We are planning a first series of a goose-shaped home robot: a low wheeled body, a long six-axis neck, and a beak that grips.
Families will use it to tidy toys, to fetch small things and to be entertained, so children will touch, push and lean on it.

1. Volume: 100 a year. It is a premium product, but so short a series cannot carry costly tooling.
2. The neck holds 0.5 kg at full reach. It picks things off the floor ahead of the body and sets them down at heights up to 0.7 m.
3. The beak takes toys up to 70 mm thick.
4. It drives at 0.8 m/s on hard floors and low carpet, turns on the spot, and crosses 8 mm door sills with its neck folded.
5. The body is at most 900 mm long and 500 mm wide. The whole robot weighs at most 22 kg.
6. It stays upright with the load held level at full reach in any direction, and also when it stops hard while reaching ahead.
7. It stops before stairs. A stop button within easy reach halts the base within 0.2 m, and the neck must not drop.
8. No joint may trap a finger. One hand can push the neck aside, with power or without.
9. Neck and head are soft to the touch, and their covering comes off for washing. No cable shows. A light visible from all round shows the robot's state.
10. It runs three hours of mixed use per charge. A drink spilled on its back must not reach the electrics.
11. Our vision software needs two stereo cameras in the face (90 x 25 x 25 mm, two M3 threads 45 mm apart, USB-C in the back) and one round lidar, 72 mm across, with a view over the back.
12. The neck comes off as one unit for repair.

---

**What a long neck asks of a low body**

Two 300 mm links, a 96 mm wrist and a head put the beak's tip 824 mm from the shoulder. With the shoulder 198 mm above the floor, the tip reaches the floor and about 1,020 mm up. The worst case is the neck level and loaded. I estimate 21.8 N m at the shoulder, of which the load gives 0.5 x 9.81 x 0.80 = 3.9 N m.

The turret stands near the front, about 170 mm behind the nose. In the middle of the body it would be steadier, but it would lose some 215 mm of reach ahead. So it stays forward, and weight goes to the tail. The 28 cells weigh 1.9 kg and sit 450 mm behind the front castors, which gives 8.5 N m against tipping. Under the turret they would give 1.7 N m. With the pack at the rear, about 7 N m remains in hand, so a pack under the turret would leave almost nothing.

**Six wheels on an uneven floor**

Four castors carry the body, 90 mm ahead of the turret and 400 mm behind it, 196 mm apart across. Swivel castors need room to turn, and their contact points swing inward, which costs side stability. Double omni wheels of 80 and 100 mm do not swivel, so their contact stays under the wheel.

Drive wheels fixed to the same plate would lose grip over a dip. Both 150 mm hub motors therefore lead on one sprung cradle. Each spring gives 67 N at 62 mm from the pivot, and the wheel is at 150 mm: 2 x 67 x 62/150 = 55 N. The cradle's own weight brings this to about 87 N. At a friction of 0.7 I estimate 53 N of pull ahead. The motors' rated 3 N m gives 40 N per wheel, so the tyres are the limit.

Two 20 x 40 x 1.5 mm box rails on the 4 mm floor plate tie the castors to the neck's foot. I estimate 0.05 degrees of tilt under the level neck, or 0.7 mm at the beak.

**Joints that a child can push**

Worm drives would hold the neck without brakes, but nobody could push it aside. I buy planetary actuators of 9:1 to 25:1 with current control. The pitch and roll joints have spring brakes that slip.

- Shoulder: 21.8 N m needed; 22 rated, 45 peak; brake slips at 28.
- Elbow: wrist actuators 0.31 x 9.81 x (0.20 + 0.30 + 0.37) = 2.6 N m, a 0.8 kg head 3.5 and the load 2.5, so 8.6 N m before metalwork; 10 rated, 27 peak; brake slips at 13.
- Swivel and nod: about 2.4 N m with the head bent across; 3 rated, 7 peak; brake slips at 4.
- Twist: only off-centre load, on the same actuator.
- Turret: no weight to lift; 10 rated, 25 peak.

Driving the elbow from the shoulder by belt would save 0.42 x 9.81 x 0.30 = 1.2 N m. That does not repay a belt through a moving joint.

**Bearings and forks**

A 50 x 80 x 13 mm crossed roller bearing takes the neck's moment at the turret. A shim chosen at assembly keeps it and the actuator's own bearing from loading each other. Each pitch joint is a fork with the actuator on one side and an idler bearing on the other. The idler's inner ring slides on with 0.03 mm of play, so no press bears on an actuator.

The links are 50 x 40 x 1.5 mm aluminium tube. At the screw holes the section modulus is about 2,900 mm3, so the shoulder's 45 N m peak gives about 15 MPa.

The elbow stops just beyond 120 degrees. Its arms are waisted so that 22 mm or more stays open for a finger. Guards enclose the stops of turret, shoulder and elbow.

**Leads across moving joints**

A loose loop outside each joint would bulge under the cloth and snag. Instead, the bus cable and the head lead cross each pitch joint in a U that rolls round the actuator, inside a 4.8 mm chamber between a collar and a drum. At the wrist's roll joints they pass 11 mm bores. A loose steel ring stops each of these joints at 182 degrees, so nobody can wring the leads.

**A beak between two cameras**

The stereo cameras stand upright on either side of the beak and shut in its pivot pins. One servo turns an 11 mm crank, and two links open both jaws to about 80 mm at the tips. When the beak is shut, the servo's 2 N m gives 2/0.0099 = 202 N in the links. Each jaw gets 101 x 22/86 = 26 N at its tip. The controller holds the servo to 1 N m, so 13 N there: 0.5 kg then needs a friction of 0.5 x 9.81/(2 x 13) = 0.19. Rubber inserts provide the grip.

**Skins and metal for a hundred a year**

Injection tools for a 778 mm body are out of proportion. The shell is rotationally moulded PA6, 3 mm thick, and its openings are cut afterwards. The back panel and the skirt are vacuum-formed ABS. Jaws, covers, guards and bezels are sintered PA12, which needs no tool. Sheet metal is laser cut, joints are milled 6061-T6, and round pieces are turned. Red cloth covers the joints and the head. The sleeves wrap round and the hood is tied, so all of it comes off. Between the sleeves, the links have hard nylon covers.

A light strip shines into an opal ring round the back. From floor level behind, the tail hides the ring, so a lit bar sits under the tail. The tail's edge lies 66 mm behind the bar and 174 mm above it, so the bar shows from up to about 69 degrees above the level. Below the turret's opening, a bowl catches spills and drains them through the floor. Its 0.3 mm joint with the back panel would let a drink through, so a sealant that stays soft fills it. The lidar stands in a well on the tail. A tube drains the well through the floor, and silicone round the lidar's foot keeps water from the cable's entry. Between the well's rim and the lip above it 1 mm stays open, so the soft sealant fills that joint too, afresh each time the shell goes on. The neck hides part of its view ahead, which the breast camera covers.

**Power and stopping**

28 cells of 3.6 V and 4.5 Ah hold 454 Wh. Three hours allows an average of 151 W. The stop button drops the contactor: spring brakes hold the pitch and roll joints, and the windings of wheels and turret are shorted. The computer and the cameras stay on.

**Assembly and repair**

The running gear goes onto the floor plate first, then battery, boards, skirt and shell. The neck is built on the bench and lowered through the bowl, and two dowels in its foot locate it. Six M5 screws hold it from below. The back panel has a slot, so it slips round the finished neck and goes on last, on fresh sealant, before the cloth. To remove the neck, take off the shoulder's sleeve and the panel, unplug the leads and undo the six screws.

**Check against the brief**

The model below still lacks wider castors, a bumper between neck and body, a stop for the nod, flank sensors for stairs, the sealants, soft padding and more cloth at the elbow, and they hold up its release.

1. Volume: processes suit it. Cost: not costed.
2. Heights: met; ahead of the nose the tip reaches about 0.6 m on the floor and 0.48 m at 0.7 m height. Load: to be tested; the shoulder has 1% in hand on its continuous rating, and the elbow is close to its own.
3. Beak: opening met, about 80 mm at the tips for 70. Hold on the thickest toys: to be tested, as the jaws then splay by some 45 degrees and only their tips reach round.
4. Speed: to be tested; 610 degrees/s on 150 mm wheels is 0.80 m/s, with nothing in hand for a low battery, and halved over floor the camera has not seen. Carpet: to be tested. Turning on the spot: met, by opposed wheels and castors that roll sideways. Sill: to be tested; I estimate 46 N for 10 mm, against 53 N of pull. Much higher sills are beyond it.
5. Size: met as drawn, 778 x 444 mm of 900 x 500; the wider track under 6 must keep the body within 500 mm. Mass: to be summed again with the wider body and the padding; the pieces come to about 20 kg, which leaves 2 kg for both.
6. Upright: to be tested ahead, missed at the side, to be worked out behind. Ahead, 7 N m covers a hard stop (4.6) or a shoulder ramp (6), but not both at once. The stop button can bring on both, and the elbow's brake adds to a hard stop in the same way, so the controller keeps the neck's pitch joints at rest while it drives. At the side, a further 5 N or so at the beak lifts the inner castors, so the controller ramps the turret and the shoulder gently there. The castors must stand wider, so that the neck yields before the body tips; that track has to be worked out, also for a leaning child, and widens the shell. Straight up, the neck has no joint that yields to a push from the side, so the controller keeps it bent.
7. Stairs: to be tested; the sensors lead the wheels by 51 mm or more, and a stop from 0.4 m/s takes about 40 mm. In a turn on the spot the rear sensor on the side to which the tail swings trails its castor: flank sensors must be added. Stop button: about 0.15 m, to be tested, like its reach at 0.3 m height. At rest the neck holds its height, with 21.8 N m on a brake of 28. Being lowered, it has 6.2 N m left to stop it: the sag has to be worked out, and the lowering speed set by it.
8. Fingers: missed in part. The stops of turret, shoulder and elbow are shut in; cloth alone would leave the shoulder's open to a finger. The controller keeps a finger's gap of 22 mm between neck and body and backs off at a touch, but a hand can still push the neck onto the body. A bumper that keeps the gap then has to be worked out. The nod has no stop, and by 125 degrees the head meets the upper link: a stop must keep the gap there too. The beak pinches too: at the servo's 3 N m peak, 101 x 3/2 x 22/30 = 111 N at 30 mm from its pivots. The controller's limit of 1 N m leaves 111/3 = 37 N there, to be tested together with the hold under 3. Pushing aside: to be tested; 28/0.8 = 35 N at the head, plus the neck's weight when lifting it. Close to the shoulder it takes far more.
9. Softness: missed in part; cloth covers the joints and the head, but link covers, face and beak are hard. Soft padding that comes off for washing must cover the links, face and jaws, without closing the elbow's finger gap, keeping the beak from opening to 70 mm or making the neck heavier: 0.2/(9.81 x 0.80) = 0.025 kg at the beak uses up what the shoulder has in hand. Washing and cables: met; the cloth comes off, and covers hide the leads. Light: met; where the tail hides the ring, the bar under it shows. Bent far backward, the elbow pulls its sleeve off, which needs more cloth there.
10. Running time: to be tested. Spills: to be tested; the electrics rely on the sealant between bowl and panel and between well and lip, the well's drain and the silicone round the lidar's foot. The panel's rim and screws need sealing too.
11. Cameras and lidar: met; two 90 x 25 x 25 mm bars on M3 screws 45 mm apart, and a 72 mm dome that rises about 30 mm above the tail.
12. Neck as one unit: met, with six screws. Changing the battery, however, means taking the shell off.

design.py (build123d, millimetres) builds the pieces and their assembly, and ends with product, the parts list, where each made piece names the folder of its shop programs. Its other words: bodies: what moves as one, the first standing still; joins: how the copies of a body hold; joints: a tree, each at 0 in the pose drawn; stops: copies that meet at the end of a range; loops: pins that close a linkage; followers: pushed along until they touch; rolls: how it runs on the floor; springs: their two ends; cables: drawn only; order: each copy with the way it comes from, and how far; show: about six seconds of the product at work; along: threaded on before the wire is fixed; pushed: stays until it is moved on; slings: cloth or cord fast to two bodies; yearly: how many are made in a year; spec: the ratings, loads, sizes and flows of such a product; drives: what moves each axis; tools: tool points with their payload. Part 1 of 5:

FILE: design.py
"""A wheeled home robot with a six-axis neck and a beak for a gripper.

It faces -y. The origin lies on the floor under the turret axis. Each link has z along it and x along its pitch axis.
"""
import functools
import math
from collections import namedtuple

from build123d import *


# ---------------------------------------------------------------- axes and pose
SHOULDER_Z, LINK = 198, 300
POSE = dict(turret=-13, shoulder=-46, elbow=104, swivel=-46, nod=42, twist=31)
TRAVEL = dict(turret=150, shoulder=120, elbow=120, swivel=180, nod=135, twist=180)  # each way from straight

# ---------------------------------------------------------------- body skin
RING_CENTRE, RING_SLOPE = (0, 111, 220), 16
SHELL_WALL, SHELL_EDGE_R = 3, 6
# Ovals parallel to the light ring: height over it, front, rear, half width, taper to the rear, fullness in front and behind.
SHELL_ROWS = [
    (0, -254, 257, 140, 0.30, 2.0, 2.0),
    (-9, -268, 304, 161, 0.25, 2.0, 2.05),
    (-26, -283, 380, 183, 0.19, 2.1, 2.1),
    (-52, -298, 459, 205, 0.15, 2.35, 2.2),
    (-86, -315, 486, 217, 0.13, 2.55, 2.3),
    (-124, -329, 472, 215, 0.11, 2.45, 2.3),
    (-162, -317, 421, 207, 0.11, 2.25, 2.2),
    (-198, -284, 343, 194, 0.11, 2.15, 2.15),
    (-230, -232, 255, 175, 0.11, 2.15, 2.2),
    (-262, -152, 141, 142, 0.11, 2.2, 2.3),
]
RING_OUTER, RING_INNER, RING_T, RING_EDGE_R = (-247, 247, 133, 0.31), (-230, 222, 114, 0.31), 4, 3
RING_OPENING, LEAD_NOTCH = (-227, 218, 111, 0.31), (221, 8)
LIGHT_WALL, LIGHT_GROOVE, LIGHT_STRIP_T = 1.5, (2, 3), 1.5  # the strip's back sticks to this wall, and it shines outward into the ring
PANEL_WALL, PANEL_FLOOR, TURRET_HOLE_D = 2.5, -52, 162
BOWL_D, BOWL_HOLE_D, BOWL_WALL, BOWL_LIP, BOWL_GAP, DRAIN_AT, DRAIN = 168, 126, 1.2, 5, 0.3, (0, -74), (10, 8, 45)  # under the sleeve's brim
PANEL_SLOT, PANEL_PATH = 124, [[0, 10, 55], [5, 50, 45], [20, 190, 50], [0, 400, 140]]  # the panel, raised, slips on and off the neck through its slot
PANEL_TOP = RING_T + PANEL_WALL
PANEL_EDGE = (-235, 227, 119, 0.31)
PANEL_ROWS = [
    (PANEL_TOP, -229, 220, 113, 0.31), (PANEL_TOP - 1, -224, 214, 108, 0.31), (1, -220, 207, 103, 0.31), (-10, -217, 192, 98, 0.30),
    (-24, -213, 169, 91, 0.29), (-37, -209, 143, 83, 0.27), (-46, -205, 119, 75, 0.25), (PANEL_FLOOR + 1, -201, 97, 67, 0.23),
    (PANEL_FLOOR, -198, 80, 62, 0.22),
]
LIDAR_Y, LIDAR_Z, LIDAR_D, LIDAR_BASE_H, WELL_D, WELL_H, WELL_WALL, WELL_PLAY = 458, 258, 72, 36, 104, 33, 2, 0.8
LIDAR_BAND = 7  # the dull collar under the dome
WELL_LIP_D, WELL_LIP_H, WELL_LIP_R, WELL_SOCKET = 112, 6, 4, 4
WELL_DRAIN_AT, WELL_DRAIN = (-41, 15), (8, 6, 243)  # from the lidar's axis; the tube runs down through the floor
BREAST_Z, BREAST_Y, BREAST_OPENING, BREAST_BAR, BEZEL_WALL = 46, -158, (110, 33), (104, 28, 25), 1.5
BREAST_WINDOW, BREAST_WINDOW_X = (34, 19), 5
SKIRT_PLAN = [(0, 190), (100, 193), (152, 215), (161, 255), (155, 308), (145, 360), (131, 417), (112, 468), (83, 511), (43, 534), (0, 539)]
SKIRT_FRONT, SKIRT_H, SKIRT_FLARE, SKIRT_SLOPE, SKIRT_WALL, SKIRT_FOOT_R = 272, 175, 26, 29, 2.5, 7
SKIRT_SCREWS = [(126, 350), (64, 494)]
SKIRT_WINDOW = [(0, 200), (130, 220), (151, 270), (148, 300), (139, 323), (121, 337), (114, 360), (120, 398), (117, 428), (112, 449), (95, 470), (75, 478), (54, 484), (45, 504), (27, 518), (0, 520)]
NICHE_TOP, NICHE_Y, NICHE_Z, NICHE_PITCH, PANEL_THREAD = 98, 529, 72, 33, 16  # flat under the tail for main switch, charge socket and fuse
STOP_DEPTH, SWITCH_DEPTH, SOCKET_DEPTH, FUSE_DEPTH = 30, 28, 18, 45  # behind their flanges
VENT_D, VENT_Z, VENT_PITCH, VENTS = 6, 41, 10, 9
TAIL_LIGHT, TAIL_LIGHT_Z, TAIL_LEAD = (80, 8, 4), 53, (-32, 4)  # between vents and switches; its lead's place and hole
STOP_AT, STOP_LEAN = (66, 534, 291), (-5, 15)  # the stop button stands on top of the tail, left of the dome
STOP_CUP_D, STOP_COLLAR_D, STOP_SUNK, STOP_WALL, GLUE_GAP = 40, 52, 3, 2.5, 0.15

# ---------------------------------------------------------------- chassis
CLEARANCE, PLATE_T = 15, 4  # every screw under the plate is sunk
PLATE_TOP = CLEARANCE + PLATE_T
PLATE_PLAN = [(0, -163), (48, -160), (84, -149), (117, -129), (143, -94), (169, -46), (186, 8), (195, 62), (194, 112), (187, 158), (174, 199),
              (160, 234), (149, 270), (143, 308), (137, 358), (127, 411), (109, 461), (76, 501), (37, 520), (0, 526)]
BELLY_PLAN = [(0, -162), (50, -160), (82, -149), (108, -133), (119, -112), (125, -86), (148, -38), (166, -8), (182, 10), (187, 50), (187, 112), (183, 152), (165, 178), (152, 198), (155, 232),
              (140, 266), (131, 313), (124, 369), (118, 430), (113, 474), (98, 503), (69, 529), (33, 547), (0, 552)]  # at the plate; cut square to the ring
SHELL_SCREWS, RIVET_NUT = [(135, -90), (161, -30), (161, 198)], (6, 10)
PLATE_WINDOW = (80, 156)  # the battery tray covers it
# Two box rails run from the front castors, past the pedestal, to the rear ones: the level, loaded neck tilts the pedestal by 0.05 deg, 0.7 at the beak.
RAIL, RAIL_WALL, RAIL_X, RAIL_END, RAIL_SCREWS = (20, 40), 1.5, 74, 14, (-60, -20, 20, 60, 170, 270, 370)
# The castors are double omni wheels: they need no room to swivel, so they stand in the body's corners, and their line of contact never swings inward.
CASTORS, CASTOR_W, CASTOR_GAP, ROLLER = dict(Front=(-90, 80), Rear=(400, 100)), 26, 1, (12, 19)  # place and diameter
CASTOR_HUB, CASTOR_RECESS, CASTOR_WASHER, CASTOR_BOSS, CASTOR_BOSS_HEAD = (12, 8.1), (18, 7), (16, 8.4, 1.6), 14, (18, 2)
CASTOR_X, CASTOR_SLOT = RAIL_X + RAIL[0] / 2 + CASTOR_GAP + CASTOR_W / 2, 2
# Both drive wheels lead on one sprung cradle, which cannot roll and presses them down with 87 N in all, its own weight included.
#   With a friction of 0.7 they pull 53 N ahead and 71 N in reverse; with the neck folded, either pair of castors needs 46 N to mount a 10 mm sill from rest.
#   With the neck level and loaded the rear castors keep 7 N m in hand, against the 4.6 N m of a stop or the 6 N m of the shoulder's ramp.
TRACK, WHEEL_Y, WHEEL_D, WHEEL_W, WHEEL_SLOT = 332, 80, 150, 32, (37, 124)
AXLE_D, AXLE_FLAT, AXLE_END, HUB_D, STATOR_D, TYRE_R = 16, 6, 45, 118, 96, 8
SWING, BRACKET_T, BRACKET_GAP, BRACKET_R = (150, 45), 22, 5, 9  # the axle, ahead of the pivot and above it
BRACKET_HEEL, BRACKET_KNEE, BRACKET_CROOK = (84, 6), (116, 28), 78
BRACKET_TOP_W, CAP_T, CAP_PINCH = 44, 6, 0.4
BRACKET_X, BRACKET_H = (TRACK - WHEEL_W - BRACKET_T) / 2 - BRACKET_GAP, SWING[1] + AXLE_FLAT - CAP_PINCH
CROSS_BAR, CROSS_BAR_Y, CROSS_BAR_PITCH = (25, 12), 112, 14  # it lies flat, over the rails
SWING_BOLT, SWING_BUSH, SWING_PLAY = (8, 25, 6, 11, (13, 5.5)), (10, 9, 15, 1), 0.5  # shoulder screw ISO 7379: shoulder, thread, head
SWING_H, SWING_BLOCK, SWING_BLOCK_PITCH = WHEEL_D / 2 - SWING[1] - PLATE_TOP, (16, 30), 18
SPRING_Y, SPRING_D, SPRING_WIRE, SPRING_COILS, SPRING_FREE, SPRING_L = 62, 22, 1.8, 7, 76, 40  # 1.85 N/mm, 67 N each
SPRING_STEM, SPRING_GUIDE, SPRING_HEAD, SPRING_HOLE, BUMP_GAP, BUMP_RING = 8, 17.5, (24, 3), 11, 5, (16, 5)
THIN, THICK = 2, 4  # the two gauges of the brackets
HOOP_Y, HOOP_T, HOOP_W, HOOP_WINDOW_W, HOOP_TAB = (90, 150), (THICK, THIN), 120, 84, 26
MAST_Y, MAST_W, MAST_FOOT, MAST_WINDOW = 492, 50, 24, (170, 26)
CAMERA_BRACKET = (58, 38, 26)  # wide, high, foot
PACK_Y, CELL_D, CELL_L, CELL_PITCH, SERIES, PARALLEL = 360, 21.4, 70, 23.5, 7, 4  # lengthwise between the rails, as far back as it goes, against the neck's weight
CELL_BORE, CELL_CAP, CELL_RING = 22, 10, (11, 0.3)  # a wrapped 21700 is 21.55 at most; a ring insulates the shoulder round each plus cap
HOLDER, STRIP_W, STRIP_T, STRIP_TAB, FOAM_T, FILM_T = (169, 99, 12), 10, 0.3, 24, 3, 0.5
TAP_TAB, TAP_NOTCH = (5, 47), 8  # a solder tab on each bridge, and its lead's way through the holder
TRAY_L, TRAY_H, POST_D, POST_H, POST_AT, LONG_POST_AT = 200, 24, 10, 75.5, (90, 35), (91, 208)
DECK, DECK_Y, DECK_WINDOW, DECK_WINDOW_Y = (216, 190), 273, (56, 60), 222
DECK_Z = PLATE_TOP + THIN + POST_H
STANDOFF_GAP, BOARD_T, BOARD_R, BOARD_HOLE, PACK_VOLTS = 6, 1.6, 3, 3.2, 25.2
Board = namedtuple("Board", "at size holes")
COMPUTER = Board((-54, 244), (100, 80), (86, 58))
POWER = Board((54, 232), (100, 104), (90, 94))
CONTROLLER = Board((-54, 330), (80, 56), (70, 46))
BMS = Board((52, 330), (90, 50), (80, 40))
POWER_PLUGS = dict(battery=(26, 44), contactor=(42, 35.5), motors=(42, 21.5), coil=(43, 0), relays=(43, -14), arm=(8, -43), wheels=(26, -43), arm_bus=(-8, -46), wheel_bus=(-18, -46),
                   fan=(-10, -21), head=(4, 16.5), computer=(-42, -6), stop=(10, 45), lidar=(-6, 45), controller=(-26, 45))
CONTROLLER_PLUGS = dict(power=(16, -22), computer=(-10, -22), light=(-34, -6), front_stairs=(-34, 8), rear_stairs=(-16, 22), speaker=(4, 22), manager=(34, 0))
DRIVER = Board((0, 198), (70, 54), (60, 44))
FAN_AT, FAN, FAN_PITCH = (-106, 278), (40, 10), 32
SPEAKER_AT, SPEAKER, SPEAKER_PITCH = (0, 120), (50, 3), 41
CONTACTOR_AT, RELAY_AT, FOOT_PITCH = (104, 285), (108, 186), 42
# An eye lies ahead of each front castor and each drive wheel, and behind each rear castor.
STAIR_SENSORS, STAIR_EYE = [(73, -141, 90), (152, 5, 90), (72, 464, 90)], 6

# ---------------------------------------------------------------- neck under the cloth
# Case across and long; its screws (count, size, circle); output flange across; its screws (size, circle); pilot; bore; the angle of the case's pin.
# A pin of the screws' size stands among the screws of each case and each flange, and gives the joint its zero.
Drive = namedtuple("Drive", "d length screws flange_d flange_screws pilot bore pin")
TURRET_DRIVE = Drive(88, 40, (6, 4, 70), 46, (4, 36), 24, 16, 0)
SHOULDER_DRIVE = Drive(80, 56, (6, 4, 40), 46, (4, 36), 24, 0, 60)
ELBOW_DRIVE = Drive(62, 56, (6, 4, 40), 46, (4, 36), 24, 0, 60)
WRIST_DRIVE = Drive(50, 50, (4, 3, 40), 34, (3, 27), 17, 11, 225)
PIN_H, DOWEL, FORK_DOWEL = 3, (4, 10), (3, 8)
DOWEL_PLAY, SLOT_TRAVEL = 0.02, 1  # a pin that only clocks a piece stands in a slot, which points at the dowel or pilot that centres it
PROUD, PILOT_H, PILOT_DEPTH, LEAD_IN, BEARING_LEDGE, SOCKET = 2, 2, 2.5, 0.5, 1.5, (20, 7, 10)
SLEW, SLEW_PINCH = (50, 80, 13), 0.15  # crossed roller bearing RB 5013; both rings stand proud of their seats, and are clamped
PEDESTAL_D, PEDESTAL_BORE, PEDESTAL_FLANGE, PEDESTAL_CIRCLE = 96, 89, (124, 8), 110
WEB_Z, WEB_T, WEB_BORE, WEB_RELIEF, PEDESTAL_PORT, PORT_LINER_L = 64, 9, 58, (66, 1), (20, 19), 3.8
PEDESTAL_H = WEB_Z + WEB_T + SLEW[2] - SLEW_PINCH
CLAMP_RING_D, CLAMP_SPIGOT, RETAINER_BORE, RETAINER_T, RETAINER_CIRCLE = 56, 3, 68, 6, 88
SHIM_T = 0.3  # chosen to the measured gap in steps of 0.02, so that the slewing ring and the actuator's own bearing do not load each other
HUB_SHOULDER_D, HUB_FLANGE_D, HUB_FLANGE_Z, HUB_RECESS, HUB_FLOOR = 60, 94, 28, 46, 17
STOP_R, FORK_STOP_R, STOP_PIN_D, STOP_PIN_L, BUFFER, BUFFER_GRIP, STOP_OVERRUN = 39, 33, 6, 16, (12, 5), 0.5, 2
ROLL_TURN, TWIST_TURN = 180, 135  # of the swivel's and the twist's case about its axis
# Swivel and twist: a ring that turns on the spigot round the output; its bore, outside and thickness, its tab (wide, out to), and the radii of the pins in case and output.
ROLL_RING, ROLL_TAB, ROLL_PIN_R, ROLL_PIN, ROLL_PIN_PROUD, ROLL_PIN_ANGLE, WRIST_SPIGOT_D = (37.2, 50, 1.5), (8, 29.5), (21, 27), (3, 6), 1.7, -12, 37
# Half the clear width; tongue on the yoke (wide, thick); its screws (size, places) and its dowel; the motor arm and the idler arm (thick, end radius); bearing.
Fork = namedtuple("Fork", "half tongue screws dowel motor_arm idler_arm bearing guard")
BIG_FORK = Fork(39, (42, 14), (4, (-14, 0, 14)), 7, (7, 27), (9, 27), (20, 32, 7), (27, 21.5))  # bearing 6804
SMALL_FORK = Fork(32, (36, 8), (3, (-11, 11)), 0, (6, 25), (7, 25), (15, 24, 5), (25, 20))  # bearing 6802
GROOVE, GROOVE_PLAY, ARM_LIP, GUARD_H, GUARD_WALL, BEARING_PRESS = 2, 0.06, 3, 6.5, 1.6, 0.01
CLIP = {20: (19, 1.2, 26), 15: (14.3, 1, 20)}  # DIN 471: groove, thick, outside
TURRET_REACH = SHOULDER_Z - (PLATE_TOP + WEB_Z + WEB_T + HUB_FLANGE_Z + BIG_FORK.tongue[1])  # from each pitch axis to its yoke
ELBOW_REACH, WRIST_REACH = 92, 62
ARM_LOBE, ARM_WAIST, ARM_FILLET = (27, 29), (39, 80, 11), 6  # the elbow's arms are waisted (from, to, half width): at its stop the upper link leaves a finger gap of 22 or more
EAR_X, EAR_T, EAR_R, EAR_WAIST, ROOT_HEAD = 22, 10, 25, (15, 36), (47, -10)
# Cable chambers: the gap round a barrel and its wall; the collar's length on the barrel; arcs from the socket to the ends of its hood and to the collar's tie.
CHAMBER, DRUM_WALL, DRUM_GAP, COLLAR_L, HOOD_ARCS, COLLAR_TIE_ARC = 4.8, 1.5, 0.5, 17, (14, 22), 32
ENTRY_ANGLE, DRUM_TIE_ANGLE, LOOP_SPARE, LANE_PITCH, OUTLET_X, OUTLET_D, LUG_T = 20, 30, 40, 4, 12, 14, 3
P_CLIP, P_CLIP_FOOT, PEDESTAL_CLIP_Y, HEAD_CLIP_Y = (6.5, 8.5, 8), (9, 2), 55, 22  # bore, outside, wide; from the bore to the screw, thick
WRIST_EAR_X, WRIST_EAR_T, WRIST_EAR_R, WRIST_FLANGE_Z, WRIST_FLANGE_T = 21, 7, 19, 38, 6
TUBE, TUBE_WALL, TUBE_START, PLUG_PLAY, PRONG_T, PRONG_L, PRONG_LEAD = (50, 40), 1.5, 56, 0.3, 8, 36, 1
PLUG = (TUBE[0] - 2 * TUBE_WALL - PLUG_PLAY, TUBE[1] - 2 * TUBE_WALL - PLUG_PLAY)
ROLL_FLANGE_T, FORK_PORT, TUBE_PORT = 8, 18, (24, 120)
TIE, TIE_LOOP, TIE_Z = (2.5, 1), (13.5, 8), 100  # a cable tie in each tube: its band, its loop, its place
LOWER_END = LINK - ELBOW_REACH - BIG_FORK.tongue[1]
ROLL_Z = LINK - WRIST_REACH - SMALL_FORK.tongue[1] - PROUD - WRIST_DRIVE.length
UPPER_END = ROLL_Z - ROLL_FLANGE_T
ROOT_SCREWS, PLUG_SCREWS, HEAD_RELIEF_D = ((-5, 17), (62, 85)), ((-12, 12), 22), 9
COVER, COVER_R, COVER_WALL, COVER_START, SEAM = (70, 55), 14, 2, 64, 0.5
COVER_STOPS = {LOWER_END: LOWER_END - 4, UPPER_END: ROLL_Z + WRIST_DRIVE.length - 6}  # the upper cover runs on over the roll actuator
COVER_SCREWS_AT = {LOWER_END: (COVER_START + 6, LOWER_END - 10), UPPER_END: (COVER_START + 6,)}
CUFF_T, CUFF_L, CUFF_LIP, CUFF_BEAD, CUFF_EDGE_R, CUFF_FLUTE, CUFF_FLUTE_PITCH = 2.5, 12, 2, (2, 0.7), 1.2, 1, 21
HEAD_Z = WRIST_FLANGE_Z + WRIST_FLANGE_T + WRIST_DRIVE.length + PROUD

# ---------------------------------------------------------------- head: z forward from the last flange, y up
FACE, FACE_R, FACE_Z, HEAD_PLATE_T, FRAME_WALL = (90, 104), 8, 48, 4, 4.6
BEAK_Y, PIVOT_Y, PIVOT_Z, PIVOT_D, JAW_W, JAW_ROOT_R, JAW_WALL, LIP = -7, 30, 42, 4, 78, 8, 2.2, 2.5
BAR, BAR_X, BAR_FRONT, BAR_PITCH, BAR_SOCKET = (90, 25, 25), 58, 44, 45, 31  # stereo bar: two M3 and a USB-C socket in its back
USB_SHELL, USB_BODY, USB_BOOT, BAR_PORT = (8.3, 2.5, 6.6), (12, 6.5, 13.5), (4.5, 12), (15, 9)  # an angled USB-C plug and its way in
BAR_LENSES = [(-32, 15), (-12, 11), (0, 10), (12, 12), (32, 15)]
BREAST_LENSES = [(-33, 11), (-12, 16), (3, 9), (22, 19)]
BROW, BROW_Y, BROW_PITCH, BROW_LENSES = (76, 15, 14), 42, 50, [(-31, 8), (-23, 7), (-7, 10), (7, 10), (23, 8), (31, 7)]
BROW_WINDOW, BROW_WINDOW_X, BROW_SEAM_X = (19, 12), 27, 15.5
RIM_T, RIM_FLOOR, WING_T = 4, 2, 4
WING_Z = BAR_FRONT - BAR[2] - RIM_FLOOR - WING_T
FRAME_SCREWS, COVER_SCREWS = (72, 86), (52, 40)
HEAD_COVER_BACK, HEAD_COVER_Z, HEAD_COVER_WALL, HEAD_COVER_HOLE = (118, 110), -20, 1.6, 53
HUB, HUB_Y, HUB_PITCH, HUB_SOCKET, HUB_SOCKET_PITCH = (48, 20, 10), 41, 38, (9, 4, 3), (12, 7)  # for flat plugs 8 x 3
# Along a jaw from its pivot: half width at the lip, height and half width of the shoulder, height and half width of the ridge.
UPPER_JAW_ROWS = [(3, 39, 0, 38.5, 7, 31), (14, 39, -2, 37, 5.5, 26), (30, 33, -9, 30, 2, 22), (66, 16.8, -16, 16, -6, 14.5), (70, 15, -17, 14.5, -9, 11), (86, 12, -25, 11.5, -23, 9)]
LOWER_JAW_ROWS = [(3, 39, -2, 38.5, 6.5, 23), (14, 39, -4, 37, 5.5, 21), (30, 33, -10, 30, 5, 20), (70, 16, -18, 15.5, -12, 12), (86, 13, -25, 12.5, -23, 10)]
NOTCH, NOTCH_H, NOTCH_DEPTH, NOTCH_SLANT, NOTCH_BEVEL, GRIP_RIBS = (30, 68), 9, 6, 4, 2, 5
LEVER, LEVER_PIN_D, LEVER_R, LEVER_W = 22, 3, 4.5, 12
LEVER_PIN_HEAD, LEVER_CLIP, LEVER_PIN_PLAY = (5, 1), (2.3, 6, 0.6), 0.2  # E-clip DIN 6799: groove, outside, thick
BEAK_LINK_T, BEAK_LINK_X, BEAK_LINK_R, BEAK_LINK_EYE = 3, 1.75, 4.5, 7
CRANK_R, CRANK_SHUT, CRANK_SWING, CRANK_T, CRANK_X = 11, -26, 57, 4, -8
CRANK_PIN, CRANK_END_R = (8, 8, 5, CRANK_T, (11, 4)), 6  # shoulder screw: shoulder, thread, head
SERVO, SERVO_END, HORN_D, HORN_PITCH, SERVO_SCREWS = (42, 24, 30), 10, 19, 13, (30, 20)
SERVO_X, SERVO_BED_T, SERVO_BED_Y, SERVO_BED_SCREWS = -40, 6, (-37, 26), ((-16, -31), (-34, -31), (-24, 20), (-34, 20))
BUSH = (5.5, 6, 9.5, 0.75)
CRANK_AT = (BEAK_Y - CRANK_R * math.cos(math.radians(CRANK_SHUT)), HEAD_PLATE_T + SERVO_BED_T + SERVO[1] / 2)
CRANK_PIN_AT = (BEAK_Y, CRANK_AT[1] + CRANK_R * math.sin(math.radians(CRANK_SHUT)))
LEVER_AT = [(BEAK_Y + side * (PIVOT_Y - LEVER), PIVOT_Z) for side in (1, -1)]
BEAK_LINK_L = math.dist(CRANK_PIN_AT, LEVER_AT[0])

# ---------------------------------------------------------------- cloth
CLOTH_T = 1
HEM = (COVER[0] / 2 + CUFF_T + 0.1, COVER[1] / 2 + CUFF_T + 0.1, COVER_R + CUFF_T)  # an elastic hem round a cuff
# Hood, from the face back: z, middle, half width, top, widest at, bottom, fullness above and below, depth of the folds.
HOOD_ROWS = [
    (43, 0, 77.5, 52.2, 0, -52.2, 6, 6, 0), (40, 0, 78, 52.2, 0, -52.2, 6, 6, 0), (37, 0, 82, 56, 0, -57, 5, 5, 0), (31, -1, 87, 61, 0, -63, 4, 4.2, 0),
    (22, -1, 89, 67, 0, -66, 3.4, 3.8, 0.3), (13, -2, 88, 74, 0, -64, 2.9, 3.6, 0.6), (2, -3, 90, 87, 0, -66, 2.4, 3.2, 1),
    (-14, -4, 92, 102, -2, -73, 2.1, 2.6, 1.4), (-36, -4, 95, 110, -4, -77, 1.95, 2.2, 1.8), (-64, -4, 99, 106, -8, -79, 1.8, 1.9, 2),
    (-100, -4, 106, 94, -14, -82, 1.65, 1.75, 2), (-140, -5, 110, 74, -22, -92, 1.55, 1.7, 2), (-180, -4, 94, 50, -28, -110, 1.8, 2.2, 2),
    (-214, -12, 78, 14, -44, -122, 2, 2.5, 1.6), (-238, -20, 62, -26, -68, -126, 2.2, 2.5, 1), (-252, -28, 46, -76, -100, -126, 2.2, 2.2, 0),
]
HOOD_HEM_Y, HOOD_FOLDS, HOOD_SEAM = -72, 11, 3  # the seam draws in the crown
KNOT_AT, KNOT_ROOT, KNOT_RUN = (-5, -84, 47.5), (5, 18, 5), 1.5  # its centre; a root runs from, to, and is half so thick; the straight at each end
KNOT_ROWS = [(-34, 21, 7), (-23, 26, 10), (-13, 26, 11), (-4, 28, 12.5), (7, 28, 12.5), (16, 25.5, 11), (25, 24.5, 9.5), (35, 21.5, 7.5)]
# Ties, from the knot down: inner edge, outer edge, each x, y, z; half the thickness; depth of the fold.
RIGHT_TIE_ROWS = [((-7, -5, 0), (-24, 14, -2), 4, 2), ((-10, -17, 1), (-40, 10, -5), 3.5, 4), ((-12, -29, 2), (-55, -5, -7), 3, 5), ((-16, -41, 2), (-66, -24, -7), 3, 5),
                 ((-19, -51, 0), (-64, -41, -4), 3, 4), ((-18, -61, -3), (-55, -56, 0), 2.5, 3), ((-15, -72, -5), (-37, -69, 0), 2.5, 1.5), ((-11, -85, -4), (-22, -84, -1), 2, 0.5),
                 ((-7, -94, -2), (-14, -94, -1), 1.5, 0), ((-8, -102, 0), (-11, -102, 0), 1, 0)]
LEFT_TIE_ROWS = [((11, -2, 0), (21, 17, -2), 4, 2), ((21, -16, 1), (36, 20, -5), 3.5, 4), ((35, -29, 2), (50, 13, -7), 3, 5), ((50, -41, 3), (61, 7, -7), 3, 5),
                  ((62, -46, 3), (70, 1, -6), 3, 4), ((71, -40, 0), (77, -6, -4), 3, 3), ((79, -37, -3), (86, -19, -1), 2.5, 1.5), ((85, -48, -5), (100, -36, 2), 2.5, 1.5),
                  ((90, -63, -5), (109, -52, 4), 2.5, 2), ((96, -79, -3), (114, -68, 4), 2.5, 1.5), ((102, -91, -1), (110, -87, 1), 1.5, 0), ((104, -99, 0), (107, -98, 0), 1, 0)]
# Elbow sleeve, from the lower hem up: inner point and outer point (y, z from the elbow), half width, corner radius, depth of the folds, depth of the pleat.
#   Two pleats store cloth for the straight neck: 200 from hem to hem in the crook, and 170 at the sides
ELBOW_HEMS, PLEAT_Y, PLEAT_FADE, FLAP_LAP = (122, 75), -10, (6, 15), 2  # a pleat fades between these steps from the middle of the crook, where the wrap's edge laps over
ELBOW_ROWS = [
    ((-32, -123), (32, -108), 47, 15, 0.4, 0), ((-34, -117), (33, -100), 52, 13, 0.7, 0), ((-38, -110), (34, -88), 53, 17, 1.2, 0), ((-40, -104), (37, -77), 53, 21, 1.6, 0),
    ((-44, -102), (41, -66), 52, 25, 2, 6), ((-40, -104), (46, -53), 58, 29, 2.4, 30), ((-42, -94), (51, -42), 59, 32, 2.5, 29), ((-48, -94), (54, -30), 60, 34, 2.6, 24),
    ((-48, -93), (53, -17), 59, 33, 2.5, 11), ((-50, -90), (49, -4), 59, 31, 2.4, 0), ((-54, -83), (45, 9), 58, 30, 2.3, 0), ((-54, -74), (40, 21), 59, 29, 2.2, 0),
    ((-57, -70), (33, 31), 59, 29, 2.2, 0), ((-55, -70), (23, 40), 59, 28, 2.2, 15), ((-51, -70), (9, 45), 59, 28, 2.2, 32), ((-59, -64), (-5, 46), 59, 27, 2.2, 33),
    ((-57, -57), (-20, 45), 56, 27, 2.3, 21), ((-57, -58), (-38, 40), 52, 27, 2.4, 9), ((-57, -54), (-54, 30), 47, 22, 1.8, 0), ((-59, -51), (-67, 20), 42, 19, 1, 0),
]
# Shoulder sleeve. The brim's edge at even steps round the turret, from the rear: radius, and height over the ring.
SLEEVE_LEAN, SLEEVE_HEM, SLEEVE_DEPTH = 18, 74, 92
SLEEVE_NECK = [(52, 50.1), (63, 50.1), (74, 50.1), (85, 50.1), (96, 50.3), (107, 52), (118, 55.5)]  # z and radius, round the pedestal's shroud
BRIM_EDGE = [(106, 4), (103, 6), (103, 16), (112, 18), (103, 14), (120, 13), (147, 9), (148, 9), (134, 11), (123, 12), (118, 15), (114, 17), (111, 18), (110, 19), (108, 16), (106, 7)]
# Brim, from underneath round to the top: radius and height, each a size and a share of the edge's; shift to the rear; depth of the folds.
BRIM_ROWS = [(64, 0, -42, 0, -12, 0), (60, 0.1, -28, 0, -7, 0.5), (62, 0.16, -13, 0.3, -2, 0.8), (61, 0.24, 3, 0.15, 4, 0.6), (36, 0.56, 5.5, 0.5, 2, 0.6),
             (-4, 1, -1, 1, 0, 1), (0, 1, 3, 1, 0, 1.2), (-5, 1, 7, 1, 0, 1.4), (44, 0.49, 9, 0.65, 1, 1.2), (59, 0.25, 9, 0.15, 6, 0.8)]
# Bell, in the turret's frame: front point and rear point (y, z from the shoulder), half width, corner radius, depth of the folds.
BELL_ROWS = [((-66, 4), (75, 24), 65, 50, 1.3), ((-60, 27), (76, 26.5), 60, 44, 1.4), ((-40, 46), (77.5, 28.5), 56, 36, 1.1), ((-14, 60), (78.5, 30), 51, 27, 0.8), ((10, 66), (79, 31), 44, 21, 0.4)]
SLEEVE_FOLDS = 9

# ---------------------------------------------------------------- frames
UP = (Align.CENTER, Align.CENTER, Align.MIN)
TO_X, FROM_X, TO_Y, FROM_Y, FLIP = Rot(0, 90, 0), Rot(0, -90, 0), Rot(-90, 0, 0), Rot(90, 0, 0), Rot(180, 0, 0)
RING = Pos(RING_CENTRE) * Rot(RING_SLOPE, 0, 0)
PLATE = Pos(0, 0, PLATE_TOP)
CRADLE = PLATE * Pos(0, WHEEL_Y + SWING[0], SWING_H) * Rot(0, 0, 180)
MAST = PLATE * Pos(0, MAST_Y) * Rot(0, 0, 180)
TRAY = PLATE * Pos(0, PACK_Y) * Rot(0, 0, 90)
STOP = Pos(STOP_AT) * Rot(*STOP_LEAN, 0)
TURRET = Pos(0, 0, SHOULDER_Z) * Rot(0, 0, POSE["turret"])
LOWER = TURRET * Rot(POSE["shoulder"], 0, 0)
ELBOW = LOWER * Pos(0, 0, LINK)
UPPER = ELBOW * Rot(POSE["elbow"], 0, 0)
WRIST = UPPER * Pos(0, 0, LINK) * Rot(0, 0, POSE["swivel"])
NOD = WRIST * Rot(POSE["nod"], 0, 0)
HEAD = NOD * Pos(0, 0, HEAD_Z) * Rot(0, 0, POSE["twist"])


# ================================================================ features that many pieces share
CLEAR = {3: 3.4, 4: 4.5, 5: 5.5, 6: 6.6, 8: 9}
TAP_DRILL = {3: 2.5, 4: 3.3, 5: 4.2, 6: 5, 8: 6.8}
PITCH = {3: 0.5, 4: 0.7, 5: 0.8, 6: 1, 8: 1.25, 16: 1}
SUNK_HEAD, DRILL_TIP, TAP_RUN_OUT = 2.24, 0.28, 3  # of the screw's size, of the hole's; in pitches
# kind: plain, flat (flat-bottomed), reamed (through), dowel (reamed blind) and slot (along its x) take a diameter; clear, sunk, tapped (through) and blind (tapped) take a screw's size.
Holes = namedtuple("Holes", "kind d depth places")


def spots(points, z=0.0, way=Location()):
    return [Pos(x, y, z) * way for x, y in points]


def circle_of(count, diameter, start=0.0):
    return [(diameter / 2 * math.cos(a), diameter / 2 * math.sin(a)) for a in (math.radians(start + 360 * k / count) for k in range(count))]


def corners(size, middle=(0, 0)):
    return [(middle[0] + i * size[0] / 2, middle[1] + j * size[1] / 2) for i in (-1, 1) for j in (-1, 1)]


def both_sides(points):
    return [(side * x, y) for x, y in points for side in (1, -1)]


def on(frame, places):
    return [frame * place for place in places]


def point(frame, x=0.0, y=0.0, z=0.0):
    return (frame * Pos(x, y, z)).position


def way(frame, x=0.0, y=0.0, z=1.0):
    return (point(frame, x, y, z) - point(frame)).normalized()


def rod(d, z0, z1, at=((0, 0),), frame=Location(), mode=Mode.ADD):
    with Locations(*on(frame, spots(at, z0))):
        Cylinder(d / 2, z1 - z0, align=UP, mode=mode)


def slab(size, z0, z1, at=((0, 0),), r=0.0, frame=Location(), mode=Mode.ADD):
    with BuildSketch(Plane(frame * Pos(0, 0, z0))) as outline:
        with Locations(*at):
            if 2 * r >= min(size[:2]):
                SlotOverall(max(size[:2]), min(size[:2]), rotation=90 * (size[1] > size[0]))
            elif r:
                RectangleRounded(*size[:2], r)
            else:
                Rectangle(*size[:2])
    extrude(outline.sketch, z1 - z0, dir=way(frame), mode=mode)


def revolved(profile, angle=360):
    return Solid.revolve(Face(Wire.make_polygon([(r, 0, z) for r, z in profile])), angle, Axis.Z)


def turned(profile, frame=Location(), mode=Mode.ADD):
    """A profile of (radius, z), revolved."""
    add(frame * revolved(profile), mode=mode)


def sector(radii, z0, z1, angles, mode=Mode.ADD):
    """A part of a ring, between two angles."""
    add(Rot(0, 0, min(angles)) * revolved([(radii[0], z0), (radii[1], z0), (radii[1], z1), (radii[0], z1)], max(angles) - min(angles)), mode=mode)


def seat(d, depth, frame):
    """A bore with its lead-in, into the face at the frame's z = 0."""
    turned([(0, 0), (d / 2 + LEAD_IN, 0), (d / 2, -LEAD_IN), (d / 2, -depth), (0, -depth)], frame, Mode.SUBTRACT)


def drill(*patterns):
    bores = []
    for kind, d, depth, places in patterns:
        r = (CLEAR[d] if kind in ("clear", "sunk") else d) / 2
        wall = [(SUNK_HEAD * d / 2, 0), (r, r - SUNK_HEAD * d / 2), (r, -depth)] if kind == "sunk" else [(r, 0), (r, -depth)]
        if kind == "blind":
            wall += [(TAP_DRILL[d] / 2, -depth), (TAP_DRILL[d] / 2, -depth - TAP_RUN_OUT * PITCH[d])]
        if kind == "dowel":
            wall += [(r - 0.1, -depth), (r - 0.1, -depth - 1)]
        bores += [place * revolved([(0, 0), *wall, (0, wall[-1][1] - DRILL_TIP * d * (kind == "dowel"))]) for place in places]
    add(bores, mode=Mode.SUBTRACT)


def slotted(slots):
    for place in slots.places:
        slab((slots.d + SLOT_TRAVEL, slots.d), -slots.depth, 0, r=slots.d / 2, frame=place, mode=Mode.SUBTRACT)


def threads(*patterns):
    return [{"male": False, "d": d, "pitch": PITCH[d], "from": point(place), "to": point(place, z=-depth)} for _, d, depth, places in patterns for place in places]


def folded(path, thickness, width):
    """Sheet along a path of (y, z) through its middle, bent at one thickness inside, as wide as given along x."""
    path = [Vector(0, y, z) for y, z in path]
    runs = [(b - a).normalized() for a, b in zip(path, path[1:])]
    sides, bends = ([], []), []
    for k, middle in enumerate(path):
        before, after = runs[max(k - 1, 0)], runs[min(k, len(runs) - 1)]
        across = Vector(1, 0, 0).cross(before + after) * (thickness / 2 / (1 + before.dot(after)))
        sides[0].append(middle + across)
        sides[1].append(middle - across)
        if 0 < k < len(runs):
            inward = across if before.cross(after).X > 0 else -across
            bends += [(middle + inward, thickness), (middle - inward, 2 * thickness)]
    section = Face(Wire.make_polygon(sides[0] + sides[1][::-1]))
    for corner, radius in bends:
        section = section.fillet_2d(radius, [section.vertices().sort_by_distance(corner)[0]])
    return Solid.extrude(Pos(-width / 2, 0, 0) * section, (width, 0, 0))


# ================================================================ flowing skins
AROUND = 56


def hoop(points):
    return Wire([Edge.make_spline(points, periodic=True, parameters=list(range(len(points) + 1)))])


def plan(half, z=0.0):
    """A closed outline from its +x half."""
    points = [Vector(x, y, z) for x, y in half + [(-x, y) for x, y in half[-2:0:-1]]]
    return Face(Wire([Edge.make_spline(points, periodic=True)]))


def oval(height, front, rear, half, taper=0.0, full_front=2.0, full_rear=2.0):
    """Points round an egg, from the tip at the rear."""
    points = []
    for k in range(AROUND):
        across, along = -math.sin(2 * math.pi * k / AROUND), math.cos(2 * math.pi * k / AROUND)
        n = full_rear if along > 0 else full_front
        r = (abs(across) ** n + abs(along) ** n) ** (-1 / n)
        points.append(Vector(half * r * across * (1 - taper * r * along), (front + rear + (rear - front) * r * along) / 2, height))
    return points


def band(frame, half_x, half_y, radius, fold=0.0, phase=0.0, calm=0.0):
    """Points at even steps round a rounded rectangle, from +y, waved into folds that fade toward the calm side."""
    path = Wire.make_rect(2 * half_x, 2 * half_y)
    path = path.fillet_2d(min(radius, half_x - 0.01, half_y - 0.01), path.vertices())
    start = path.param_at_point((0, half_y, 0))
    turn = 1 if path.tangent_at(start).X < 0 else -1
    points = []
    for k in range(AROUND):
        p, t = path.position_at((start + turn * k / AROUND) % 1), 2 * math.pi * k / AROUND
        wave = fold * min(1.0, 0.9 - 0.85 * math.cos(t - calm)) * math.sin(SLEEVE_FOLDS * t + phase + 1.3 * math.sin(2 * t))
        points.append(point(frame, *(p + p.normalized() * wave)))
    return points


def round_the(rows, share):
    """The row that lies so far round a closed table, on a smooth curve through its rows."""
    k, t = divmod(share * len(rows), 1)
    near = [rows[(int(k) + i) % len(rows)] for i in (-1, 0, 1, 2)]
    return [b + t * (c - a + t * (2 * a - 5 * b + 4 * c - d + t * (3 * (b - c) + d - a))) / 2 for a, b, c, d in zip(*near)]


def spanned(frame, near, far):
    """The frame of a section that runs from one (y, z) to another, and half its length."""
    lean = math.degrees(math.atan2(far[1] - near[1], far[0] - near[0]))
    return frame * Pos(0, (near[0] + far[0]) / 2, (near[1] + far[1]) / 2) * Rot(lean, 0, 0), math.dist(near, far) / 2


def eased(loops, steps=2):
    """More loops between the given ones, on natural cubic splines."""
    count, columns = len(loops), []
    for column in zip(*loops):
        bend, pivot = [Vector()] * count, [4.0] * count
        for i in range(1, count - 1):
            pivot[i] = 4 - (i > 1) / pivot[i - 1]
            bend[i] = (column[i - 1] - column[i] * 2 + column[i + 1]) * 6 - bend[i - 1] / pivot[i - 1]
        for i in range(count - 2, 0, -1):
            bend[i] = (bend[i] - bend[i + 1]) / pivot[i]
        between = [(i, k / steps) for i in range(count - 1) for k in range(steps)] + [(count - 2, 1)]
        columns.append([column[i] * (1 - t) + column[i + 1] * t + (bend[i] * ((1 - t) ** 3 - 1 + t) + bend[i + 1] * (t ** 3 - t)) / 6 for i, t in between])
    return [list(loop) for loop in zip(*columns)]


def draped(loops):
    """A loop between each two, on curves that never swing past a crease."""
    columns = []
    for column in zip(*loops):
        runs = [b - a for a, b in zip(column, column[1:])]
        ways = [(a.normalized() + b.normalized()) * (min(a.length, b.length) / 2) for a, b in zip(runs[:1] + runs, runs + runs[-1:])]
        columns.append([q for k, run in enumerate(runs) for q in (column[k], column[k] + run / 2 + (ways[k] - ways[k + 1]) / 8)] + [column[-1]])
    return [list(loop) for loop in zip(*columns)]


def middle_of(loop):
    return sum(loop, Vector()) / len(loop)


def axis_of(loop):
    middle = middle_of(loop)
    return sum(((a - middle).cross(b - middle) for a, b in zip(loop, loop[1:] + loop[:1])), Vector()).normalized()


def swollen(loops, distance, flat_ends=True):
    """The loops of the skin that lies a distance further out; its end loops stay in their planes."""
    outward = 1 if axis_of(loops[1]).dot(middle_of(loops[2]) - middle_of(loops[0])) > 0 else -1
    result = []
    for i, loop in enumerate(loops):
        before, after, moved = loops[max(i - 1, 0)], loops[min(i + 1, len(loops) - 1)], []
        axis = axis_of(loop) if flat_ends and i in (0, len(loops) - 1) else Vector()
        for k, p in enumerate(loop):
            along = sum((step.normalized() for step in (after[k] - p, p - before[k]) if step.length), Vector())
            normal = (loop[(k + 1) % len(loop)] - loop[k - 1]).cross(along).normalized() * outward
            normal -= axis * normal.dot(axis)
            moved.append(p + normal * (distance / normal.dot(normal)))
        result.append(moved)
    return result


def skin(loops):
    """The two panels that flow through the loops, and their rims at the first loop and the last."""
    half = len(loops[0]) // 2
    wires = [Wire([Edge.make_spline(run, parameters=list(range(half + 1))) for run in (loop[:half + 1], loop[half:] + loop[:1])]) for loop in loops]
    panels = Shell.make_loft(wires)
    return panels.faces(), *(Wire([panels.edges().sort_by_distance(loop[k * half // 2])[0] for k in (1, 3)]) for loop in (loops[0], loops[-1]))


def sewn(*faces):
    return Solid(Shell(faces)).fix()


def lofted(loops):
    faces, first, last = skin(loops)
    return sewn(*faces, Face(first), Face(last))


def cloth(loops, shut=False):
    """Cloth drawn over a pad of these loops, open at the first and, unless shut, at the last."""
    outer = swollen(loops, CLOTH_T)
    if shut:
        tip = axis_of(loops[-1])
        outer[-1] = [p + tip * math.copysign(CLOTH_T, tip.dot(loops[-1][0] - loops[-2][0])) for p in outer[-1]]
    (faces, first, last), (lining, first_in, last_in) = skin(outer), skin(loops)
    return sewn(*faces, *lining, Face(first, [first_in]), *([Face(last), Face(last_in)] if shut else [Face(last, [last_in])]))


def seen_from(frame, loops):
    back = frame.inverse()
    return [[point(back, *p) for p in loop] for loop in loops]


# ================================================================ body
SHELL_HOLES = Holes("plain", RIVET_NUT[0], SHELL_WALL, spots(both_sides(SHELL_SCREWS), PLATE_TOP, FLIP))
STOP_HOLE = Holes("flat", STOP_CUP_D, 5 * SHELL_WALL, [STOP * Pos(0, 0, SHELL_WALL)])
BREAST = Pos(0, BREAST_Y, BREAST_Z) * FROM_Y
BREAST_HOLE = tuple(size + 2 * BEZEL_WALL for size in BREAST_OPENING)


@functools.cache
def egg(inset=0.0):
    """The body's outer form, or the form that lies so far inside it."""
    loops = eased([[point(RING, *p) for p in oval(*row)] for row in SHELL_ROWS], 3)
    if inset:
        loops = swollen(loops, -inset, flat_ends=False)
        loops[0] = [point(RING, *p) for p in oval(-inset / 2, *(size - math.copysign(inset, size) / 2 for size in SHELL_ROWS[0][1:4]), SHELL_ROWS[0][4])]
        loops[-1] = [point(RING, *p) for p in oval(*SHELL_ROWS[-1])]
    with BuildPart() as form:
        add(Solid.make_loft([hoop(loop) for loop in loops]))
        if inset:
            split(bisect_by=Plane(RING * Pos(0, 0, -inset)), keep=Keep.BOTTOM)
        split(bisect_by=Plane.XY.offset(PLATE_TOP + inset), keep=Keep.TOP)
        fillet(form.faces().filter_by(Plane.XY).sort_by(Axis.Z)[0].edges(), SHELL_EDGE_R - inset)
    return form.part


def make_shell():
    with BuildPart() as shell:
        add(egg())
        add(egg(SHELL_WALL), mode=Mode.SUBTRACT)
        extrude(RING * Face(hoop(oval(1, *RING_OPENING))), SHELL_WALL + 2, dir=-way(RING), mode=Mode.SUBTRACT)
        belly = Pos(-way(RING)) * plan(BELLY_PLAN, PLATE_TOP)
        extrude(belly, SHELL_WALL + 5, dir=way(RING), mode=Mode.SUBTRACT)
        under_tail = Solid.extrude(belly, way(RING) * SKIRT_H) & Solid.make_box(400, 400, SKIRT_H, Plane((-200, SHELL_SCREWS[-1][1], CLEARANCE / 2)))
        add(under_tail, mode=Mode.SUBTRACT)
        rod(LEAD_NOTCH[1], -SHELL_WALL - 1, 1, [(0, LEAD_NOTCH[0])], RING, Mode.SUBTRACT)  # for the light strip's lead
        rod(WELL_LIP_D, LIDAR_Z, LIDAR_Z + 2 * WELL_H, [(0, LIDAR_Y)], mode=Mode.SUBTRACT)
        slab(BREAST_HOLE, -6, 20, r=BREAST_HOLE[1] / 2, frame=BREAST, mode=Mode.SUBTRACT)
        drill(SHELL_HOLES, STOP_HOLE)
    return shell.part


def make_stop_bezel():
    """A cup that gives the stop button a flat seat; its collar bears on the shell."""
    outside, floor = STOP_CUP_D / 2 - GLUE_GAP, -STOP_SUNK - STOP_WALL
    with BuildPart() as bezel:
        turned([(0, floor), (STOP_COLLAR_D / 2, floor), (STOP_COLLAR_D / 2, STOP_WALL - 0.5), (outside, STOP_WALL), (0, STOP_WALL)])
        add(Pos(0, 0, GLUE_GAP) * STOP.inverse() * egg(), mode=Mode.SUBTRACT)
        rod(2 * outside, floor, STOP_WALL - 1)
        rod(2 * (outside - STOP_WALL), -STOP_SUNK, STOP_WALL, mode=Mode.SUBTRACT)
        rod(PANEL_THREAD + 0.3, floor, 0, mode=Mode.SUBTRACT)
    return bezel.part


def make_breast_bezel():
    outside = tuple(size - 0.2 for size in BREAST_HOLE)
    with BuildPart() as bezel:
        slab(outside, 0.3, 20, r=outside[1] / 2)
        add(BREAST.inverse() * egg(), mode=Mode.INTERSECT)
        with BuildSketch(Plane.XY.offset(0.2)):
            SlotOverall(*BREAST_BAR[:2])
        with BuildSketch(Plane.XY.offset(3)):
            SlotOverall(*BREAST_OPENING)
        loft(mode=Mode.SUBTRACT)
        slab(BREAST_OPENING, 3, 20, r=BREAST_OPENING[1] / 2, mode=Mode.SUBTRACT)
    return bezel.part


def ring_line(distance):
    """The outline that lies a distance outside the diffuser's inner edge."""
    edge = hoop(oval(0, *RING_INNER)).edge()
    shares = [k / (4 * AROUND) for k in range(4 * AROUND)]
    return hoop([edge.position_at(t) + edge.tangent_at(t).cross(Vector(0, 0, distance)) for t in shares])


def light_band(width):
    return Pos(0, 0, RING_T) * Face(ring_line(LIGHT_WALL + width), [ring_line(LIGHT_WALL)])

def make_diffuser():
    with BuildPart() as diffuser:
        extrude(Face(hoop(oval(0, *RING_OUTER))), RING_T, dir=(0, 0, 1))
        fillet(diffuser.edges().sort_by(Axis.Z)[-1], RING_EDGE_R)
        extrude(Face(hoop(oval(0, *RING_INNER))), RING_T, dir=(0, 0, 1), mode=Mode.SUBTRACT)
        extrude(light_band(LIGHT_GROOVE[0]), LIGHT_GROOVE[1], dir=(0, 0, -1), mode=Mode.SUBTRACT)
        rod(LEAD_NOTCH[1], 0, RING_T, [(0, LEAD_NOTCH[0])], mode=Mode.SUBTRACT)
    return diffuser.part


def make_light_strip():
    with BuildPart() as strip:
        extrude(light_band(LIGHT_STRIP_T), LIGHT_GROOVE[1], dir=(0, 0, -1))
    return strip.part


def ring_height(y, height):
    """z of the plane that lies a height over the ring, at this y."""
    slope = math.radians(RING_SLOPE)
    return RING_CENTRE[2] + (y - RING_CENTRE[1]) * math.tan(slope) + height / math.cos(slope)


def ring_station(y, height):
    return point(RING.inverse(), 0, y, ring_height(y, height)).Y


PANEL_UNDER = PANEL_FLOOR - PANEL_WALL
HOOP_SCREWS = [(x, ring_station(HOOP_Y[0] + 0.65 * HOOP_TAB, PANEL_UNDER)) for x in (-24, 24)]  # under the sleeve's brim
PANEL_HOLES = Holes("clear", 3, PANEL_WALL, spots(HOOP_SCREWS, PANEL_FLOOR))
TURRET_HOLE_AT = (0, ring_station(0, 2 * PANEL_FLOOR / 3))


@functools.cache
def dish_loops():
    return eased([oval(*row) for row in PANEL_ROWS])


def under_dish(depth):
    """The loops that lie so far behind the dish's face."""
    top = dish_loops()
    under = swollen(top, depth, flat_ends=False)
    under[0], under[-1] = ([p - Vector(0, 0, depth) for p in loop] for loop in (top[0], top[-1]))
    return under


def dish():
    """The whole dish with its flange and the turret's hole."""
    edge = [hoop(oval(height, *PANEL_EDGE)) for height in (PANEL_TOP, RING_T)]
    (face, rim, floor), (back, back_rim, back_floor) = skin(dish_loops()), skin(under_dish(PANEL_WALL))
    with BuildPart(mode=Mode.PRIVATE) as whole:
        add(sewn(*face, *back, Face(floor), Face(back_floor), Face(edge[0], [rim]), Face(edge[1], [back_rim]), Face.make_surface_from_curves(*edge)))
        rod(TURRET_HOLE_D, PANEL_UNDER - 1, PANEL_TOP + 1, [TURRET_HOLE_AT], mode=Mode.SUBTRACT)
    return whole.part


def panel_slot(wide, frame=Location(), mode=Mode.SUBTRACT):
    slab((wide, TURRET_HOLE_D), 2 * PANEL_UNDER, PANEL_TOP + 1, [(0, TURRET_HOLE_AT[1] - TURRET_HOLE_D / 2)], frame=frame, mode=mode)


def make_back_panel():
    with BuildPart() as panel:
        add(dish())
        panel_slot(PANEL_SLOT)
        drill(PANEL_HOLES)
    return panel.part


BOWL_Z = PLATE_TOP + RAIL[1]
BOWL_HOLES = Holes("clear", 4, BOWL_WALL, spots(both_sides([(RAIL_X, 0)]), BOWL_Z + BOWL_WALL))


def make_turret_bowl():
    """Stands on the rails and closes the back: it fills the panel's slot, catches what falls in beside the turret, and drains through the floor."""
    r, hole, floor, lip = BOWL_D / 2, BOWL_HOLE_D / 2, BOWL_Z + BOWL_WALL, BOWL_Z + BOWL_LIP
    with BuildPart() as wall:
        turned([(hole, BOWL_Z), (r + BOWL_WALL, BOWL_Z), (r + BOWL_WALL, SHOULDER_Z), (r, SHOULDER_Z), (r, floor), (hole + BOWL_WALL, floor), (hole + BOWL_WALL, lip), (hole, lip)])
        split(bisect_by=Plane(RING), keep=Keep.BOTTOM)
    with BuildPart() as filler:
        add(wall.part)
        add(RING * lofted(under_dish(PANEL_WALL / 2)), mode=Mode.SUBTRACT)
        add(RING * dish())
        panel_slot(PANEL_SLOT - 2 * BOWL_GAP, RING, Mode.INTERSECT)
    with BuildPart() as bowl:
        add(wall.part)
        add(RING * lofted(under_dish(PANEL_WALL + BOWL_GAP)), mode=Mode.SUBTRACT)
        add(filler.part)
        rod(DRAIN[0] + 2 * GLUE_GAP, BOWL_Z, floor, [DRAIN_AT], mode=Mode.SUBTRACT)
        drill(BOWL_HOLES)
    return bowl.part


NICHE_FACE = Pos(0, NICHE_Y, NICHE_Z) * TO_Y
NICHE_SPOTS = [(-NICHE_PITCH, 0), (0, 0), (NICHE_PITCH, 0)]
SKIRT = Pos(0, SKIRT_FRONT, PLATE_TOP) * Rot(SKIRT_SLOPE, 0, 0)  # its rim lies on z = 0
SKIRT_HOLES = Holes("plain", RIVET_NUT[0], SKIRT_WALL, on(SKIRT.inverse(), spots(both_sides(SKIRT_SCREWS), PLATE_TOP, FLIP)))
SWITCH_HOLES = Holes("plain", PANEL_THREAD + 0.3, SKIRT_WALL, on(SKIRT.inverse() * NICHE_FACE, spots(NICHE_SPOTS)))
VENT_HOLES = Holes("plain", VENT_D, SKIRT_WALL, on(SKIRT.inverse() * NICHE_FACE, spots([((k - VENTS // 2) * VENT_PITCH, NICHE_Z - VENT_Z) for k in range(VENTS)])))
TAIL_LIGHT_PLACE = NICHE_FACE * Pos(0, NICHE_Z - TAIL_LIGHT_Z)
TAIL_LEAD_HOLE = Holes("plain", TAIL_LEAD[1], SKIRT_WALL, [SKIRT.inverse() * TAIL_LIGHT_PLACE * Pos(TAIL_LEAD[0], 0)])


def skirt_form(inset, over=0):
    """A tub that leans out toward the tail, with a rounded foot and a flat for the switches, up to a height over its rim."""
    floor, flat, radius, loops = PLATE_TOP + inset, NICHE_Y - inset, SKIRT_FOOT_R - inset, []
    for rise in (inset, 1.2 * SKIRT_H):
        edge = plan([(x, y + SKIRT_FLARE * rise / SKIRT_H * max(y - SKIRT_FRONT, 0) / (SKIRT_PLAN[-1][1] - SKIRT_FRONT)) for x, y in SKIRT_PLAN], PLATE_TOP + rise).edge()
        loops.append([edge.position_at(k / AROUND) + Vector(0, 0, 1).cross(edge.tangent_at(k / AROUND)) * inset for k in range(AROUND)])
    with BuildPart() as tub:
        add(Solid.make_loft([hoop(loop) for loop in loops], ruled=True))
        fillet(tub.faces().filter_by(Plane.XY).sort_by(Axis.Z)[0].edges(), radius)
        with BuildSketch(Plane.YZ) as side:
            knee = NICHE_TOP + inset * math.tan(math.pi / 8)
            Polygon((flat - 2 * radius, floor), (flat - 2 * radius, floor - 5), (flat + 60, floor - 5), (flat + 60, knee + 60), (flat, knee), (flat, floor), align=None)
            fillet(side.vertices().sort_by_distance((flat, floor, 0))[0], radius)
        extrude(amount=100, both=True, mode=Mode.SUBTRACT)
        split(bisect_by=Plane(SKIRT).offset(over), keep=Keep.BOTTOM)
    return SKIRT.inverse() * tub.part


def make_skirt():
    outside, inside, back = skirt_form(0), skirt_form(SKIRT_WALL, 5), SKIRT.inverse()
    with BuildPart() as skirt:
        add(outside)
        add(inside, mode=Mode.SUBTRACT)
        extrude(back * plan(SKIRT_WINDOW), PLATE_TOP + SKIRT_FOOT_R, dir=way(back), mode=Mode.SUBTRACT)
        drill(SKIRT_HOLES, SWITCH_HOLES, VENT_HOLES, TAIL_LEAD_HOLE)
    return skirt.part


def make_tail_light():
    """Shows the robot's state at floor level behind, where the tail hides the ring."""
    with BuildPart() as light:
        slab(TAIL_LIGHT, 0, TAIL_LIGHT[2], r=TAIL_LIGHT[1] / 2)
    return light.part


LIDAR_SCREWS = corners((36, 48))
LIDAR_HOLES = Holes("blind", 3, 6, spots(LIDAR_SCREWS, 0, FLIP))
LIDAR_PORT_D = 16


def tail_top(depth):
    """The body's form, lowered by a depth, as seen from the lidar's foot."""
    return Pos(0, -LIDAR_Y, -LIDAR_Z - depth) * egg()


def make_lidar_lip():  # the shell's mould cannot draw it: it is glued in, then filled and painted with the shell
    bore = WELL_D - WELL_PLAY - 2 * WELL_WALL
    with BuildPart() as socket:
        rod(WELL_D, 0, 2 * WELL_H)
        add(tail_top(WELL_LIP_H), mode=Mode.INTERSECT)
    with BuildPart() as lip:
        add(sleeve(WELL_LIP_D - 2 * GLUE_GAP, bore, 2 * WELL_H))
        add(tail_top(0), mode=Mode.INTERSECT)
        fillet([edge for edge in lip.edges() if edge.bounding_box().min.Z > 0 and math.hypot(*tuple(edge @ 0.5)[:2]) < bore / 2 + 1], WELL_LIP_R)
        add([tail_top(WELL_LIP_H + WELL_SOCKET), socket.part], mode=Mode.SUBTRACT)
    return lip.part


def make_lidar_well():
    """Its rim enters the lip, which braces the mast against a knock."""
    outside = WELL_D - WELL_PLAY
    with BuildPart() as well:
        rod(outside, 0, 2 * WELL_H)
        add(tail_top(WELL_LIP_H + 1 - WELL_WALL), mode=Mode.INTERSECT)
        rod(outside - 2 * WELL_WALL, WELL_WALL, 2 * WELL_H, mode=Mode.SUBTRACT)
        rod(LIDAR_PORT_D, 0, WELL_WALL, mode=Mode.SUBTRACT)
        rod(WELL_DRAIN[0] + 2 * GLUE_GAP, 0, WELL_WALL, [WELL_DRAIN_AT], mode=Mode.SUBTRACT)
        drill(Holes("clear", 3, WELL_WALL, spots(LIDAR_SCREWS, WELL_WALL)))
    return well.part


def make_lidar_base():
    r, top = LIDAR_D / 2, LIDAR_BASE_H + LIDAR_BAND
    with BuildPart() as base:
        turned([(0, 0), (r, 0), (r, top - 1), (r - 1, top), (0, top)])
        drill(LIDAR_HOLES)
    return base.part


def make_lidar_dome():
    with BuildPart() as dome:
        with Locations((0, 0, LIDAR_BASE_H)):
            Sphere(LIDAR_D / 2 - 0.7)
        split(bisect_by=Plane.XY.offset(LIDAR_BASE_H + LIDAR_BAND), keep=Keep.TOP)
    return dome.part


def camera_holes(pitch):
    return Holes("blind", 3, 5, spots([(-pitch / 2, 0), (pitch / 2, 0)], 0, FLIP))
